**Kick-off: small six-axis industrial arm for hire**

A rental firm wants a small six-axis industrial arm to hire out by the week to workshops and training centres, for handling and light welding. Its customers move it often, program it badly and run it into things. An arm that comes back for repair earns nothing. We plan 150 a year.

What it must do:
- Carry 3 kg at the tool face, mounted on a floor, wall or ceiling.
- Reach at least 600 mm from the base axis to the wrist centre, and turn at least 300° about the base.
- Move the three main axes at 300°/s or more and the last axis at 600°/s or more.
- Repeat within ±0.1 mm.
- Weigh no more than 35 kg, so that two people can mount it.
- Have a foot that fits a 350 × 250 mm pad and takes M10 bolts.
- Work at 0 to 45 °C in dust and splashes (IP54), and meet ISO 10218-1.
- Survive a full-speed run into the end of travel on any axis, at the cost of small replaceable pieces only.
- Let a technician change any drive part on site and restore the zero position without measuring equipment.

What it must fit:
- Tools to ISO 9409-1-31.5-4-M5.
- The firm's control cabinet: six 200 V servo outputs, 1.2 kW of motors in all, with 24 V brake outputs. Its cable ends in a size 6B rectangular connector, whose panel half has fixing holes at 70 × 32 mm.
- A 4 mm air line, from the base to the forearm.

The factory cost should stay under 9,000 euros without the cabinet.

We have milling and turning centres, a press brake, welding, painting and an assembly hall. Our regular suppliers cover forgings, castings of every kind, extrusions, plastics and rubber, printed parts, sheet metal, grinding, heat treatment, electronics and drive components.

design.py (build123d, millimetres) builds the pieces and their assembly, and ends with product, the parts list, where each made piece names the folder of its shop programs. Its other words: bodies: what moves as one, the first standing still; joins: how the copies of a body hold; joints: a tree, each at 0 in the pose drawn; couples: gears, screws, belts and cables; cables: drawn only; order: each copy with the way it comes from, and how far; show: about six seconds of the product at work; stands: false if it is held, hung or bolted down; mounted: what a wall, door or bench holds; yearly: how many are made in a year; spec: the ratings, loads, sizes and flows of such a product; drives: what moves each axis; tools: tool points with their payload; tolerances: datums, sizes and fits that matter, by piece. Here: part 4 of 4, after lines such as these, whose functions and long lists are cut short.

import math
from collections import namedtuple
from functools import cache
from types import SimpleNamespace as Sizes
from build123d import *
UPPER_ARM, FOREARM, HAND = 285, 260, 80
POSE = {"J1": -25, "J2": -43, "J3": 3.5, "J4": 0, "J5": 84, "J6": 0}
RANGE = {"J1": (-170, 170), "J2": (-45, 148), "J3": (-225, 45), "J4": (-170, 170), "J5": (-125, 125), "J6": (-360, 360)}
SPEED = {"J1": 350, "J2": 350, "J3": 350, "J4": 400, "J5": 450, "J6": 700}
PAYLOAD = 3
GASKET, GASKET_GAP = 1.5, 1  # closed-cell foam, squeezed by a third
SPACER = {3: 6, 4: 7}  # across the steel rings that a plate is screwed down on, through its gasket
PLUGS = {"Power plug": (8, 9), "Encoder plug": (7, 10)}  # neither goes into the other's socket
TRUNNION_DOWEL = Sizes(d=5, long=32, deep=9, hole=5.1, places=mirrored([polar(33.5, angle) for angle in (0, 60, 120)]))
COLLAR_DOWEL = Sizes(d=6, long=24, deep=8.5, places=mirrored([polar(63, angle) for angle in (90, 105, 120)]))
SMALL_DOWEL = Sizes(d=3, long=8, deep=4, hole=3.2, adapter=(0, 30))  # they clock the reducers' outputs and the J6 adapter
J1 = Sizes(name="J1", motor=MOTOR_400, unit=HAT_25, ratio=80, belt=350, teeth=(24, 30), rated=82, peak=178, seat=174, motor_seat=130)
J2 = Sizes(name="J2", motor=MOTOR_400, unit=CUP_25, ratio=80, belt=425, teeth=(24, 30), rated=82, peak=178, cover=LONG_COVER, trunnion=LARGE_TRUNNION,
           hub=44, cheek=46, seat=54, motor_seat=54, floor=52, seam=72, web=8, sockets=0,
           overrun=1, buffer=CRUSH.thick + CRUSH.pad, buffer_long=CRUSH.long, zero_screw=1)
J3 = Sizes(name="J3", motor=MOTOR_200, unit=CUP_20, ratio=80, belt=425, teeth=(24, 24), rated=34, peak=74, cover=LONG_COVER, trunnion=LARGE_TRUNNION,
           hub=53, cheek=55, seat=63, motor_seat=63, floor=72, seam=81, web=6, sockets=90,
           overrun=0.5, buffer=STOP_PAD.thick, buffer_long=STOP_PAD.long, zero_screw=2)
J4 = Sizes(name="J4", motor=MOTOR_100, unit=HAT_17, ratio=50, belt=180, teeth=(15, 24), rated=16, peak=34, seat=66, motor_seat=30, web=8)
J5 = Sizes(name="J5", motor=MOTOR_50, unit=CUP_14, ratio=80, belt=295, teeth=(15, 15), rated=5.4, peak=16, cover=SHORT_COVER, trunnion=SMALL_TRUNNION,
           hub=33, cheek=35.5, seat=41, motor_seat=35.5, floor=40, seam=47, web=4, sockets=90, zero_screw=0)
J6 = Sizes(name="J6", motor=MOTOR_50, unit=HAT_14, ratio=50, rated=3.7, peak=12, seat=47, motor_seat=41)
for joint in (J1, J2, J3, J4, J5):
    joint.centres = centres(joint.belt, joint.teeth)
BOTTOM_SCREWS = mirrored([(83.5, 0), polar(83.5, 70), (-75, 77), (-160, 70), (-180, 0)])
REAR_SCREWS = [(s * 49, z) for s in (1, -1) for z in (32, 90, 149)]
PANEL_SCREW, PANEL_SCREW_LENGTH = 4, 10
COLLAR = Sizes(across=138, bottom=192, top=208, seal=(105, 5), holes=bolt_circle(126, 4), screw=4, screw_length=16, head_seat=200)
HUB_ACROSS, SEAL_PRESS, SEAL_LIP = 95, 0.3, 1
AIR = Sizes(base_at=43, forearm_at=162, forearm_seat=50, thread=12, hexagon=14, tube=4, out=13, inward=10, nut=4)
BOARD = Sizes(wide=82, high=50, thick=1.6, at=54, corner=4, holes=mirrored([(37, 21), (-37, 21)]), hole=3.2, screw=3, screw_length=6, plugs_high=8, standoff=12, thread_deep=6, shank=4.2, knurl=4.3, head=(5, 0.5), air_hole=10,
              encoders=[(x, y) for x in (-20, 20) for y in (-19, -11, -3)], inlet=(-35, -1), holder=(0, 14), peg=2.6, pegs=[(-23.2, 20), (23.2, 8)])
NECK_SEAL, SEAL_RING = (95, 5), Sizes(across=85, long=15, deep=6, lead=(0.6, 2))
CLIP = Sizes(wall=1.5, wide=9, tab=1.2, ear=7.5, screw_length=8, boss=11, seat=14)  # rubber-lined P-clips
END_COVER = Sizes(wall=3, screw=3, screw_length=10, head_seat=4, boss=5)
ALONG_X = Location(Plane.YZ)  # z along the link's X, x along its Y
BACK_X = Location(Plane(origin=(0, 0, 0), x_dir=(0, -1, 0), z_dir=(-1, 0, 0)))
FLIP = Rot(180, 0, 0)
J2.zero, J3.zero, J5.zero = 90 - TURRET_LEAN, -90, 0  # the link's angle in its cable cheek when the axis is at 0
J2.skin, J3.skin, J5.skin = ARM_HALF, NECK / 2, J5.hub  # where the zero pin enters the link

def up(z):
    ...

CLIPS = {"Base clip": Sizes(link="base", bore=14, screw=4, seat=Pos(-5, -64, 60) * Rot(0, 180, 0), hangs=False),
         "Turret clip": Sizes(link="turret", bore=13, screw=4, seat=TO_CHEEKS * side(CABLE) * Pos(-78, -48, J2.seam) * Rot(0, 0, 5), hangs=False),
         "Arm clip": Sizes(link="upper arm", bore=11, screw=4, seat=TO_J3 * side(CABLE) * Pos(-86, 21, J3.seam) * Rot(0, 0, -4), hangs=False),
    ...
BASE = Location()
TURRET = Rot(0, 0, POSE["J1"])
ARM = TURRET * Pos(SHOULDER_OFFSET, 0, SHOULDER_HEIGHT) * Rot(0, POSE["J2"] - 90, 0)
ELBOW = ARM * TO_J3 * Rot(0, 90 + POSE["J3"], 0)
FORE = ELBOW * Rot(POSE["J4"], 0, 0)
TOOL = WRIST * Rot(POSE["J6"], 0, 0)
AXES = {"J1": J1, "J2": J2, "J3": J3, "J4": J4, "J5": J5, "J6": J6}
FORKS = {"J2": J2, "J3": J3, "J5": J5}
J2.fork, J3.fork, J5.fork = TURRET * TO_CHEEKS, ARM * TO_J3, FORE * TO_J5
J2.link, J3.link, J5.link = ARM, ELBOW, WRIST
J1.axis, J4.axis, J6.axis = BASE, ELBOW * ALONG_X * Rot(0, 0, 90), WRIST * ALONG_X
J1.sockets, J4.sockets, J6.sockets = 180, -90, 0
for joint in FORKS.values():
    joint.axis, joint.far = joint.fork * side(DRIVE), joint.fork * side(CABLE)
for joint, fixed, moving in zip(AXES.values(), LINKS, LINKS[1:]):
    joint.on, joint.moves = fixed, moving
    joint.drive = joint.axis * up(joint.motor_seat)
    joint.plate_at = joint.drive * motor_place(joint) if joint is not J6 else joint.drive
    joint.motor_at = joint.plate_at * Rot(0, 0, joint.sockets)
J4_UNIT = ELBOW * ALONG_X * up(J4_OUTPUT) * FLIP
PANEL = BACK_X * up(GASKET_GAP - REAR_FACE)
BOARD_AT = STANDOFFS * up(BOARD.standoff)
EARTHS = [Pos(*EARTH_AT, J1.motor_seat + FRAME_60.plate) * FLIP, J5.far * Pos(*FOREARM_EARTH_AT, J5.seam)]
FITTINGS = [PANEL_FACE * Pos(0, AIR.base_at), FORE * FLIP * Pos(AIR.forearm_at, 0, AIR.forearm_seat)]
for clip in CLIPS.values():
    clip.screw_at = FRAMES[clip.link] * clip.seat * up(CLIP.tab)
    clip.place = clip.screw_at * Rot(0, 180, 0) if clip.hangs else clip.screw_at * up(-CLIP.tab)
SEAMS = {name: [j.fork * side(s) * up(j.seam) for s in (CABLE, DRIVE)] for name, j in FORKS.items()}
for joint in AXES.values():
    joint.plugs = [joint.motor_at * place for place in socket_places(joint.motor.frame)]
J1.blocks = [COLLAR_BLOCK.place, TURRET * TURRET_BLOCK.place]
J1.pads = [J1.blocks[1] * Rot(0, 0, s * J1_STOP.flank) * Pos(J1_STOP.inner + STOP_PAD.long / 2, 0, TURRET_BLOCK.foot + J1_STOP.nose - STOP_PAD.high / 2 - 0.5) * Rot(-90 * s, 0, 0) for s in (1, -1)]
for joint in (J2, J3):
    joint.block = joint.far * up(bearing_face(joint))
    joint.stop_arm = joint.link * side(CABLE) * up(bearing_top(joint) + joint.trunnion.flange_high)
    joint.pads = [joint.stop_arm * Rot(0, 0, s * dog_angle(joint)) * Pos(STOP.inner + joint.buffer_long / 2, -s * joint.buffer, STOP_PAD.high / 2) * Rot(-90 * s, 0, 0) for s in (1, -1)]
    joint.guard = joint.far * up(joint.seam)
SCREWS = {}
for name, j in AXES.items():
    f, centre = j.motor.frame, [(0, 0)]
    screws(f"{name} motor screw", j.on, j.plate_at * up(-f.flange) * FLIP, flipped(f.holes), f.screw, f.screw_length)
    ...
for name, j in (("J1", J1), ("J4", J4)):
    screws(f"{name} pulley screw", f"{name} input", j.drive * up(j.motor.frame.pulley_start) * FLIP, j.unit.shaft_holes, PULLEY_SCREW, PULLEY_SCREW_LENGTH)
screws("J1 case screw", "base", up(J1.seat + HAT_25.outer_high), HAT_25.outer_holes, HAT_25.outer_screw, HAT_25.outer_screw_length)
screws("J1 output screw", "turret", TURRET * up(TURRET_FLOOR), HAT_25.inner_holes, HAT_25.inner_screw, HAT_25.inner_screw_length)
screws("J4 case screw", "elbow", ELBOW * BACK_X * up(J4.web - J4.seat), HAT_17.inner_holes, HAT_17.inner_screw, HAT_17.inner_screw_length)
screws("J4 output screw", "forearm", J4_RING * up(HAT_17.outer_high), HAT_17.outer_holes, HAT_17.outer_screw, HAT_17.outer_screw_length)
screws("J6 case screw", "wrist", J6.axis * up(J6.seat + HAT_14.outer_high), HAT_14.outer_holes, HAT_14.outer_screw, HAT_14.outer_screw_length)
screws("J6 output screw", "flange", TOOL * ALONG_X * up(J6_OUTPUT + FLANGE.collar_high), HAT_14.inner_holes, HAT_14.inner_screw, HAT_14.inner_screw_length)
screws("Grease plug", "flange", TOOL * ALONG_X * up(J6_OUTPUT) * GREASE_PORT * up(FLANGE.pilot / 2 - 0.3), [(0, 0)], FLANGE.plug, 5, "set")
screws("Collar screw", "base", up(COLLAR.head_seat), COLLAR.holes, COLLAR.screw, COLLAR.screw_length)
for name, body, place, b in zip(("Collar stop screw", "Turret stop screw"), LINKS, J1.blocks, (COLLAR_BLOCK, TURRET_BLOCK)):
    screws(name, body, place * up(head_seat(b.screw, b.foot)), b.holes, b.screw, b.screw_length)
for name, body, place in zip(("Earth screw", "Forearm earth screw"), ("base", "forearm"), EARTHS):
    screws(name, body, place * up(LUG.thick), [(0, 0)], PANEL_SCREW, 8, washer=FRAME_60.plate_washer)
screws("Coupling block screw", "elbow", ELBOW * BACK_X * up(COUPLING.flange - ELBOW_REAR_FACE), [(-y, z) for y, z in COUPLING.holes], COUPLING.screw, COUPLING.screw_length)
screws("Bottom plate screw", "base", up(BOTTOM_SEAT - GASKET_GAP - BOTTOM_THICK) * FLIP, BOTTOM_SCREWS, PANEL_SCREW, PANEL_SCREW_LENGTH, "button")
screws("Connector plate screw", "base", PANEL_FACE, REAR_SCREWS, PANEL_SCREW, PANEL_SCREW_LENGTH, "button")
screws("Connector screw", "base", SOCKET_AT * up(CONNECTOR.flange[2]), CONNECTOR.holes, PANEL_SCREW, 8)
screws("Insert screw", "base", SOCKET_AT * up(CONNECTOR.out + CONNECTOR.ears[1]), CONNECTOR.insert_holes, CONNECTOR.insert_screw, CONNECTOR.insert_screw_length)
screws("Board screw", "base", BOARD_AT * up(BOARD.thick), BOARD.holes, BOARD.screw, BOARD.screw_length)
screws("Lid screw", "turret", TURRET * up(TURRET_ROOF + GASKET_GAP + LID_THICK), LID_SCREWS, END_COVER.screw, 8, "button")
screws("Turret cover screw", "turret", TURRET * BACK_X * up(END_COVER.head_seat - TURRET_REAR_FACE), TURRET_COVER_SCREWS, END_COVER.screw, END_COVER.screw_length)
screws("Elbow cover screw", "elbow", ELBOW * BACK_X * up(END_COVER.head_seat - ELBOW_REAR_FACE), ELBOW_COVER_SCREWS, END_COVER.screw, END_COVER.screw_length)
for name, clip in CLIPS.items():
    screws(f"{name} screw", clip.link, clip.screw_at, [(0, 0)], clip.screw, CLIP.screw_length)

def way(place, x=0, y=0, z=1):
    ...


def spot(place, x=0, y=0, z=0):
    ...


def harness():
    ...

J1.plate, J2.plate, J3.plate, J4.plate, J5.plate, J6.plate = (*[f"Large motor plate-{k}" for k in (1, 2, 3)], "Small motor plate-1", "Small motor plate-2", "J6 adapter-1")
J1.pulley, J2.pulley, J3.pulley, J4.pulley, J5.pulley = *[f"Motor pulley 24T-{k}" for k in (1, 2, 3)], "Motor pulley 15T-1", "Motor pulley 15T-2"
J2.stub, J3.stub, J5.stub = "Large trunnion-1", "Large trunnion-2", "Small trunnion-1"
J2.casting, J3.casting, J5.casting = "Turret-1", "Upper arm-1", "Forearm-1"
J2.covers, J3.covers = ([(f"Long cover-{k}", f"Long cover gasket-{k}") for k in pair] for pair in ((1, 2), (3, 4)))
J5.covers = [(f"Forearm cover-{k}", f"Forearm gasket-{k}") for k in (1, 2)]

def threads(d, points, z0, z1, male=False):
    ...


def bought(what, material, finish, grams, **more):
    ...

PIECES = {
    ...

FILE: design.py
    "Bulkhead nut": bought(f"lock nut M{AIR.thread}x1, {AIR.nut} thick", "brass", "nickel", 4, threads=threads(AIR.thread, [(0, 0)], 0, AIR.nut)),
    **{f"{name} spacer": bought(f"spacer ring {d + 0.3} x {SPACER[d]} x {GASKET_GAP}", "steel", "zinc steel", 0.2) for name, d in (("Bottom", PANEL_SCREW), ("Rear", PANEL_SCREW), ("Lid", END_COVER.screw))},
    "Earth lug": bought("crimp ring terminal M4 for 1.5 mm2, toothed", "copper", "nickel", 1.2),
    "Collar dowel": {"bought": f"ISO2338 {COLLAR_DOWEL.d}x{COLLAR_DOWEL.long}"},
    "Trunnion dowel": bought(f"hardened dowel pin ISO 8734 {TRUNNION_DOWEL.d} m6 x {TRUNNION_DOWEL.long}", "bearing steel 100Cr6", "steel", 4.9),
    **{name: {"bought": f"ISO2338 {SMALL_DOWEL.d}x{SMALL_DOWEL.long}"} for name in ("Output dowel", "Adapter dowel")},
    "Standoff": bought(f"blind press-in standoff M{BOARD.screw}x{BOARD.standoff}, knurled under its head", "steel", "zinc steel", 1,
                       threads=threads(BOARD.screw, [(0, 0)], BOARD.standoff, BOARD.standoff - BOARD.thread_deep)),
    "J1 lip seal": bought(f"rotary lip seal {HUB_ACROSS} x {COLLAR.seal[0]} x {COLLAR.seal[1]}", "rubber NBR", "black rubber", 15),
    "J4 lip seal": bought(f"rotary lip seal {SEAL_RING.across} x {NECK_SEAL[0]} x {NECK_SEAL[1]}", "rubber NBR", "black rubber", 13),
    "Power plug": bought("keyed and latched servo power plug, 6 poles 250 V 10 A, screened shell", "PA6-GF30", "orange plastic", 4),
    "Encoder plug": bought("keyed and latched servo encoder plug, 6 poles 30 V 1 A, screened shell", "PA6-GF30", "black plastic", 3),
    "Coupling block": bought("modular flange coupler, plugged from both sides: two power inserts 250 V 3 A, two encoder inserts, earth, and a push-in union for 4 mm air tube", "PA6-GF30", "black plastic", 14),
    "Loom power plug": bought("round keyed and latched power plug, 8 across, 6 poles 250 V 3 A, coded for its axis", "PA6-GF30", "orange plastic", 2),
    "Loom encoder plug": bought("round keyed and latched encoder plug, 7 across, 6 poles 30 V 1 A, coded for its axis", "PA6-GF30", "black plastic", 1.5),
    "Loom earth plug": bought("round latched earth plug, 5 across, for 1.5 mm2", "brass", "nickel", 1.2),
    **{name: bought(f"rubber-lined P-clip {clip.bore} x {CLIP.wide} for M{clip.screw}", "steel", "zinc steel", clip.bore / 3) for name, clip in CLIPS.items()}}


# ================================================================ Bodies, joints and drives
def copies(name, *numbers):
    return [f"{name}-{k}" for k in numbers or range(1, len(SCREWS[name].places) + 1)]


def unit(name):
    return [f"{name} {part}-1" for part in ("reducer housing", "reducer output", "wave generator")]


J1.dowels, J2.dowels, J3.dowels = copies("Collar dowel", *range(1, 7)), copies("Trunnion dowel", *range(1, 6)), copies("Trunnion dowel", *range(6, 11))
MAIN_PLUGS = [*copies("Loom power plug", 1, 2), *copies("Loom encoder plug", 1, 2), "Loom earth plug-1"]
FOREARM_PLUGS = [*copies("Loom power plug", 3, 4), *copies("Loom encoder plug", 3, 4), "Loom earth plug-2"]
BODIES = {
    "base": ["Base-1", "Collar stop block-1"],
    "turret": ["Turret-1", "Turret cover-1", "Turret cover gasket-1", "Turret lid-1", "Lid gasket-1", *copies("Lid spacer", 1, 2, 3, 4), "J1 hub-1", "J1 sleeve-1",
               "Turret stop block-1", *copies("Stop pad", 1, 2), "Stop block-1", "Cable guard-1"],
    "upper arm": ["Upper arm-1", "J2 stop arm-1", *copies("J2 crush block", 1, 2), *copies("J2 stop pad", 1, 2), *J2.dowels, "Output dowel-1", "Stop block-2", "Cable guard-2"],
    "elbow": ["Elbow housing-1", "Elbow cover-1", "Elbow gasket-1", "J3 stop arm-1", *copies("Stop pad", 3, 4), *J3.dowels, "Output dowel-2", "J4 lip seal-1",
              "Coupling block-1", *MAIN_PLUGS, *FOREARM_PLUGS],
    "forearm": ["Forearm-1", "J4 sleeve-1", "J4 seal ring-1", "Air fitting-2", "Release collar-2", "Wrist buffer-1", "Earth lug-2"],
    "wrist": ["Wrist housing-1", "Output dowel-3", "Adapter dowel-1", "Wrist grommet-1"],
    "flange": ["Tool flange-1"]}
for name, clip in CLIPS.items():
    BODIES[clip.link] += [f"{name}-1"]
PADDED = {"Turret stop block-1": copies("Stop pad", 1, 2), "J2 stop arm-1": copies("J2 crush block", 1, 2), "J3 stop arm-1": copies("Stop pad", 3, 4), "Forearm-1": ["Wrist buffer-1"]}
JOINTS, COUPLES, DRIVES = [], [], []
JOINS = [["J1 lip seal-1", "J1 collar-1", "press"], ["J4 lip seal-1", "Elbow housing-1", "press"], ["J4 seal ring-1", "Forearm-1", "glue"],
         *[[pin, piece, "press"] for j, piece in ((J1, "Base-1"), (J1, "J1 collar-1"), (J2, "Upper arm-1"), (J3, "Elbow housing-1")) for pin in j.dowels],
         *[[f"J2 stop pad-{k}", f"J2 crush block-{k}", "glue"] for k in (1, 2)], ["Wrist grommet-1", "Small trunnion-1", "press"],
         *[[plug, "Coupling block-1", "press"] for plug in MAIN_PLUGS + FOREARM_PLUGS],
         ["Output dowel-1", "Upper arm-1", "press"], ["Output dowel-2", "Elbow housing-1", "press"], ["Output dowel-3", "Wrist housing-1", "press"], ["Adapter dowel-1", "Wrist housing-1", "press"],
         *[[f"Release collar-{k}", f"Air fitting-{k}", "press"] for k in (1, 2)],  # it comes captive in its union, and slides to free the tube
         *[[copy, "Connector plate-1", "press"] for copy in copies("Standoff", 1, 2, 3, 4)], *[[pad, backing, "glue"] for backing, pads in PADDED.items() for pad in pads]]
for k, (name, j) in enumerate(AXES.items()):
    plugs, hinge = [f"{plug}-{k + 1}" for plug in PLUGS], lambda place: {"type": "hinge", "on": j.on, "at": spot(place), "axis": way(j.axis)}
    BODIES[j.on] += [f"{name} motor-1", f"{name} reducer housing-1", j.plate, *plugs]
    BODIES[j.moves] += [f"{name} reducer output-1"]
    BODIES[f"{name} rotor"] = [f"{name} motor rotor-1", "J6 wave generator-1" if j is J6 else j.pulley]
    JOINS += [[plug, f"{name} motor-1", "press"] for plug in plugs]  # each plug also has a latch
    JOINTS += [{"name": name, "moves": j.moves, **hinge(j.axis * up(0 if name in FORKS else j.seat)), "range": [end - POSE[name] for end in RANGE[name]]},
               {"name": f"{name} rotor", "moves": f"{name} rotor", **hinge(j.plate_at)}]
    # A flexspline turns against its wave generator; a circular spline turns with it, at a ratio that is one higher.
    COUPLES += [{"follows": f"{name} {'rotor' if j is J6 else 'input'}", "drive": name, "ratio": j.ratio + 1 if j in (J1, J6) else -j.ratio,
                 "between": [f"{name} wave generator-1", f"{name} reducer output-1"], "unit": True}]
    DRIVES += [{"joint": name, "by": [f"{name} motor-1", f"{name} motor rotor-1"], "rated": j.rated, "peak": j.peak, "speed": SPEED[name], "brake": True}]
    if j is not J6:
        BODIES[j.on] += [f"{name} belt-1"]
        BODIES[f"{name} input"] = [f"{name} wave generator-1", f"{name} input pulley-1"]
        JOINTS += [{"name": f"{name} input", "moves": f"{name} input", **hinge(j.drive)}]
        COUPLES += [{"follows": f"{name} rotor", "drive": f"{name} input", "between": [j.pulley, f"{name} input pulley-1"], "belt": f"{name} belt-1"}]
    if name in FORKS:
        BODIES[j.on] += [f"{name} bearing outer ring-1", f"{name} wave washer-1", *[copy for pair in j.covers for copy in pair]]
        BODIES[j.moves] += [f"{name} bearing inner ring-1", j.stub]
        # The outer ring is bonded: the wave washer preloads it while its retaining compound sets.
        JOINS += [[f"{name} bearing inner ring-1", j.stub, "press"], [f"{name} bearing outer ring-1", j.casting, "glue"]]
for name, s in SCREWS.items():
    BODIES[s.body] += copies(name)
# Metal joints that face the outside. Their screws carry the load; what lies between the faces is flange sealant, not glue
SEALED = [("J1 collar-1", "Base-1"), ("J1 hub-1", "Turret-1"), ("J6 adapter-1", "Wrist housing-1"), ("J6 reducer housing-1", "J6 adapter-1"), ("Tool flange-1", "J6 reducer output-1"),
          ("Air fitting-1", "Connector plate-1"),
          *[pair for (name, j), link in zip(FORKS.items(), ("Upper arm-1", "Elbow housing-1", "Wrist housing-1"))
            for pair in ((f"{name} reducer housing-1", j.casting), (f"{name} reducer output-1", link), (j.stub, link))]]
JOINS += [[*pair, "glue"] for pair in SEALED]


# ================================================================ Order of assembly
def put(what, place, travel, back=False):
    return {"put": [what] if isinstance(what, str) else what, "from": way(place, z=-1 if back else 1), "travel": travel}


def tighten(name, travel=60):
    return put(copies(name), SCREWS[name].places[0], travel)


def motor_group(name):
    j = AXES[name]
    steps = [{"put": [f"{name} motor-1", f"{name} motor rotor-1"]}, put(j.plate, j.axis, 40), tighten(f"{name} motor screw", 130)]
    return {"group": f"{name} motor", "steps": steps + ([] if j is J6 else [put(j.pulley, j.axis, 40), tighten(f"{name} motor shaft screw", 20)])}


def belt_drive(name, travel):
    """Motor, pulley and belt go in from the cover's side."""
    j, back = AXES[name], name not in FORKS
    return [put(f"{name} input pulley-1", j.axis, travel, back), tighten(f"{name} pulley screw", travel), motor_group(name),
            put(f"@{name} motor", j.axis, travel, back),
            {"put": [f"{name} belt-1"], "in_place": "wound"},  # an endless belt, laid on slack and tensioned by sliding the plate
            tighten(f"{name} plate screw", travel)]


def padded(backing, j):
    layers = [PADDED[backing], *([copies("J2 stop pad", 1, 2)] if j is J2 else [])]
    return {"group": f"{j.name} stop", "steps": [{"put": [backing]}, *[put(pad, place, 20) for layer in layers for pad, place in zip(layer, j.pads)]]}


def dowelled(link, name, *more):
    """A link on the bench, with the dowel for its reducer's output."""
    dowel_in = put(f"Output dowel-{list(FORKS).index(name) + 1}", FORKS[name].axis, 45)
    return {"group": FORKS[name].moves, "steps": [{"put": [link]}, dowel_in, *more]}


def fork_joint(name):
    j, number = FORKS[name], list(FORKS).index(name) + 1
    pins = [put(j.dowels, j.far, 50)] if j.trunnion.stop_arm else []
    guard = [put(f"Cable guard-{number}", j.far, 45), tighten(f"{name} guard screw")] if j.trunnion.stop_arm else []
    stops = [padded(f"{name} stop arm-1", j), put(f"@{name} stop", j.far, 30), put(f"Stop block-{number}", j.far, 30), tighten(f"{name} stop block screw")] if j.trunnion.stop_arm else []
    on_the_bench = {"group": f"{name} trunnion", "steps": [{"put": [j.stub]}, put([f"{name} bearing {part} ring-1" for part in ("inner", "outer")], j.far, 30, True)]}
    return [put(unit(name), j.axis, 70), tighten(f"{name} case screw"), tighten(f"{name} output screw", 130), put(f"{name} wave washer-1", j.far, 40),
            *pins, on_the_bench, put(f"@{name} trunnion", j.far, 45), *stops, tighten(f"{name} trunnion screw"), *guard, *belt_drive(name, 150)]


def plug_in(name, lift, *onward):
    return {"put": [f"{plug}-{list(AXES).index(name) + 1}" for plug in PLUGS], "path": [way(AXES[name].plugs[0], z=lift), *onward]}


ORDER = [
    {"put": ["Base-1"]}, put(unit("J1"), BASE, 60), tighten("J1 case screw"), put("J1 collar-1", BASE, 40), tighten("Collar screw"), put(J1.dowels, BASE, 30),
    put("Collar stop block-1", BASE, 20), tighten("Collar stop screw"), put("J1 lip seal-1", BASE, 20),
    *belt_drive("J1", 180), put("Earth lug-1", EARTHS[0], 160), tighten("Earth screw", 160), plug_in("J1", 10, way(BASE, z=-110)), put("J1 sleeve-1", BASE, 80), put("J1 hub-1", BASE, 30),
    {"group": "turret", "steps": [{"put": ["Turret-1"]}, padded("Turret stop block-1", J1), put("@J1 stop", BASE, 30, True), tighten("Turret stop screw")]},
    put("@turret", BASE, 40), tighten("J1 output screw", 260),
    put("Lid gasket-1", BASE, 130), put(copies("Lid spacer", 1, 2, 3, 4), BASE, 130), put("Turret lid-1", BASE, 130), tighten("Lid screw", 130),
    dowelled("Upper arm-1", "J2"), put("@upper arm", ARM * ALONG_X, 200), *fork_joint("J2"), plug_in("J2", 8, way(TURRET, -80, 0, 0)),
    {"group": "forearm", "steps": [
        {"put": ["Forearm-1"]}, put("Wrist buffer-1", FORE * ALONG_X, 120), put(["Air fitting-2", "Release collar-2"], FITTINGS[1], 30),
        put("J4 sleeve-1", J4_UNIT, 40), put(unit("J4"), J4_UNIT, 80), tighten("J4 output screw"), put("J4 seal ring-1", J4_UNIT, 60),
        dowelled("Elbow housing-1", "J3", put("J4 lip seal-1", J4.axis, 20)), put("@elbow", J4_UNIT, 60), tighten("J4 case screw", 130),
        *belt_drive("J4", 130), plug_in("J4", 6, way(J4.axis, z=-90))]},
    put("@forearm", FORE * ALONG_X, 200), *fork_joint("J3"), plug_in("J3", 8, way(J3.far, z=130)),
    dowelled("Wrist housing-1", "J5", put("Adapter dowel-1", J6.axis, 20)), put("@wrist", FORE * ALONG_X, 110), *fork_joint("J5"), plug_in("J5", 6, way(J5.far, z=70)),
    motor_group("J6"), put("@J6 motor", J6.axis, 100), put(unit("J6"), J6.axis, 30), tighten("J6 motor shaft screw"), tighten("J6 case screw"),
    put("Tool flange-1", J6.axis, 20), tighten("J6 output screw"), tighten("Grease plug", 12),
    # The main loom is drawn in from the base, and the forearm's loom from the forearm, one slim plug after the other through the J4 sleeve; they meet at the block.
    # For a new J4 belt the forearm's loom is unplugged and unclipped in the elbow, and the belt is passed over its end.
    plug_in("J6", 40), put("Wrist grommet-1", J5.far, 30), put("Earth lug-2", J5.far, 30), tighten("Forearm earth screw"),
    *[step for name, clip in CLIPS.items() for step in (put(f"{name}-1", clip.screw_at, 110), tighten(f"{name} screw", 110))],
    put("Coupling block-1", J4_UNIT, 40), tighten("Coupling block screw"),
    *[{"put": plugs, "path": [way(ELBOW, z=lift), way(J4_UNIT, z=40)]} for plugs, lift in ((FOREARM_PLUGS, -7), (MAIN_PLUGS, 7))],
    {"group": "rear panel", "steps": [
        {"put": ["Connector plate-1"]}, put(copies("Standoff", 1, 2, 3, 4), PANEL, 20), put(["Air fitting-1", "Release collar-1"], PANEL, 30), put("Bulkhead nut-1", PANEL, 20, True),
        put(["Connector housing-1", "Flange gasket-1", "Connector insert-1", "Connector seal-1", *copies("Connector latch", 1, 2)], PANEL, 30), tighten("Connector screw"), tighten("Insert screw"),
        put("Battery board-1", BOARD_AT, 20), tighten("Board screw")]},
    put("Connector gasket-1", PANEL, 40), put(copies("Rear spacer", *range(1, len(REAR_SCREWS) + 1)), PANEL, 40), put("@rear panel", PANEL, 60), tighten("Connector plate screw"),
    put("Bottom gasket-1", FLIP, 20), put(copies("Bottom spacer", *range(1, len(BOTTOM_SCREWS) + 1)), FLIP, 20), put("Bottom plate-1", FLIP, 20), tighten("Bottom plate screw"),
    put("Turret cover gasket-1", TURRET * BACK_X, 20), put("Turret cover-1", TURRET * BACK_X, 30), tighten("Turret cover screw"),
    put("Elbow gasket-1", J4_UNIT, 60), put("Elbow cover-1", J4_UNIT, 60), tighten("Elbow cover screw"),
    *[step for name, j in FORKS.items() for word, seam, (cover, gasket) in zip(("cable", "belt"), SEAMS[name], j.covers)
      for step in (put(gasket, seam, 30), put(cover, seam, 40), tighten(f"{name} {word} cover screw"))]]


def pose(seconds, *angles):
    return {"move": {name: angle - POSE[name] for name, angle in zip(AXES, angles)}, "seconds": seconds}


product = {
    "name": "Six-axis industrial robot arm, 3 kg",
    "yearly": 150,
    "pieces": PIECES,
    "bodies": BODIES,
    "joins": JOINS,
    # The ranges are the controller's, which also keeps the links apart in folded poses: J4 rolls freely only within FREE_ROLL of J3.
    # Padded stops stand 0.5 to 2 degrees beyond the ranges of J1, J2, J3 and J5, and act before the castings meet. J4 and J6 have the controller's limits alone.
    "joints": JOINTS,
    "couples": COUPLES,
    "drives": DRIVES,
    "tools": [{"on": "Tool flange-1", "at": spot(TOOL, HAND), "payload_kg": PAYLOAD}],
    # Supply rails, all from the control cabinet through the rear connector:
    #   200 V three-phase, one inverter an axis, 1.5 kVA in all: J1 and J2 2.8 A (8.4 peak), J3 1.6 A (4.8), J4 1.1 A (3.3), J5 and J6 0.9 A (2.7), by each motor's orange cable;
    #   24 V, 1.8 A: one output a brake, by the fifth and sixth cores of the orange cables; the brakes hold when it is off;
    #   5 V, 0.6 A and six RS-485 pairs: by the grey cable to the battery board, and from there by a green cable to each absolute encoder;
    #   3.6 V from the lithium cell on the board: keeps the encoders' turn counts, by the green cables; a second socket takes the new cell before the old one comes out;
    #   earth: green and yellow leads to the base and on to the forearm, and the fourth core of each orange cable to its motor and link: 0.05 ohm at the wrist.
    # The cables of J5 and J6, the forearm's earth and the air tube have a break at the elbow's coupling block.
    # The main loom is screened: the orange cables at the connector and at their plugs, the green ones at the board, whose screws bond them to the rear plate.
    # The forearm's loom lies inside the earthed castings.
    # Each inverter limits its motor's current and trips on overload.
    # The stop button and the enabling switch, on two channels, cut the inverters and the 24 V in the cabinet. The blue tube carries air to the forearm.
    # Clips grip the harness on both sides of each joint, in the wrist a grommet, and it twists and bends freely between them:
    # over 450 mm or more at J1, 475 at J2, 290 at J3, 470 at J4 and 350 at J5. At J4 and J5 that is 360 degrees a metre, on unbraided cores.
    # Ties hold each lead to its motor and the bundle to the J1 motor, so that no pull reaches a plug; they are not drawn
    "cables": harness(),
    "order": ORDER,
    "show": [pose(1.2, -90, 30, -10, 0, 70, 0), pose(0.7, -90, 58, -8, 0, 40, 90), pose(0.7, -90, 20, -30, 0, 60, 90), pose(1.5, 85, 25, -45, 110, -70, -180),
             pose(0.9, 85, 60, -12, 0, 42, -270), pose(1.4, *POSE.values())],
    "tolerances": {"together": [["J1 collar", "Base"]]},
    "stands": False,
    "mounted": ["Base-1"],
    "spec": {"grams": 30000, "volts": 200, "watts": 1200, "ip": 54, "celsius": [0, 45], "mates": [["Tool flange-1", "PCD 31.5"]]}}
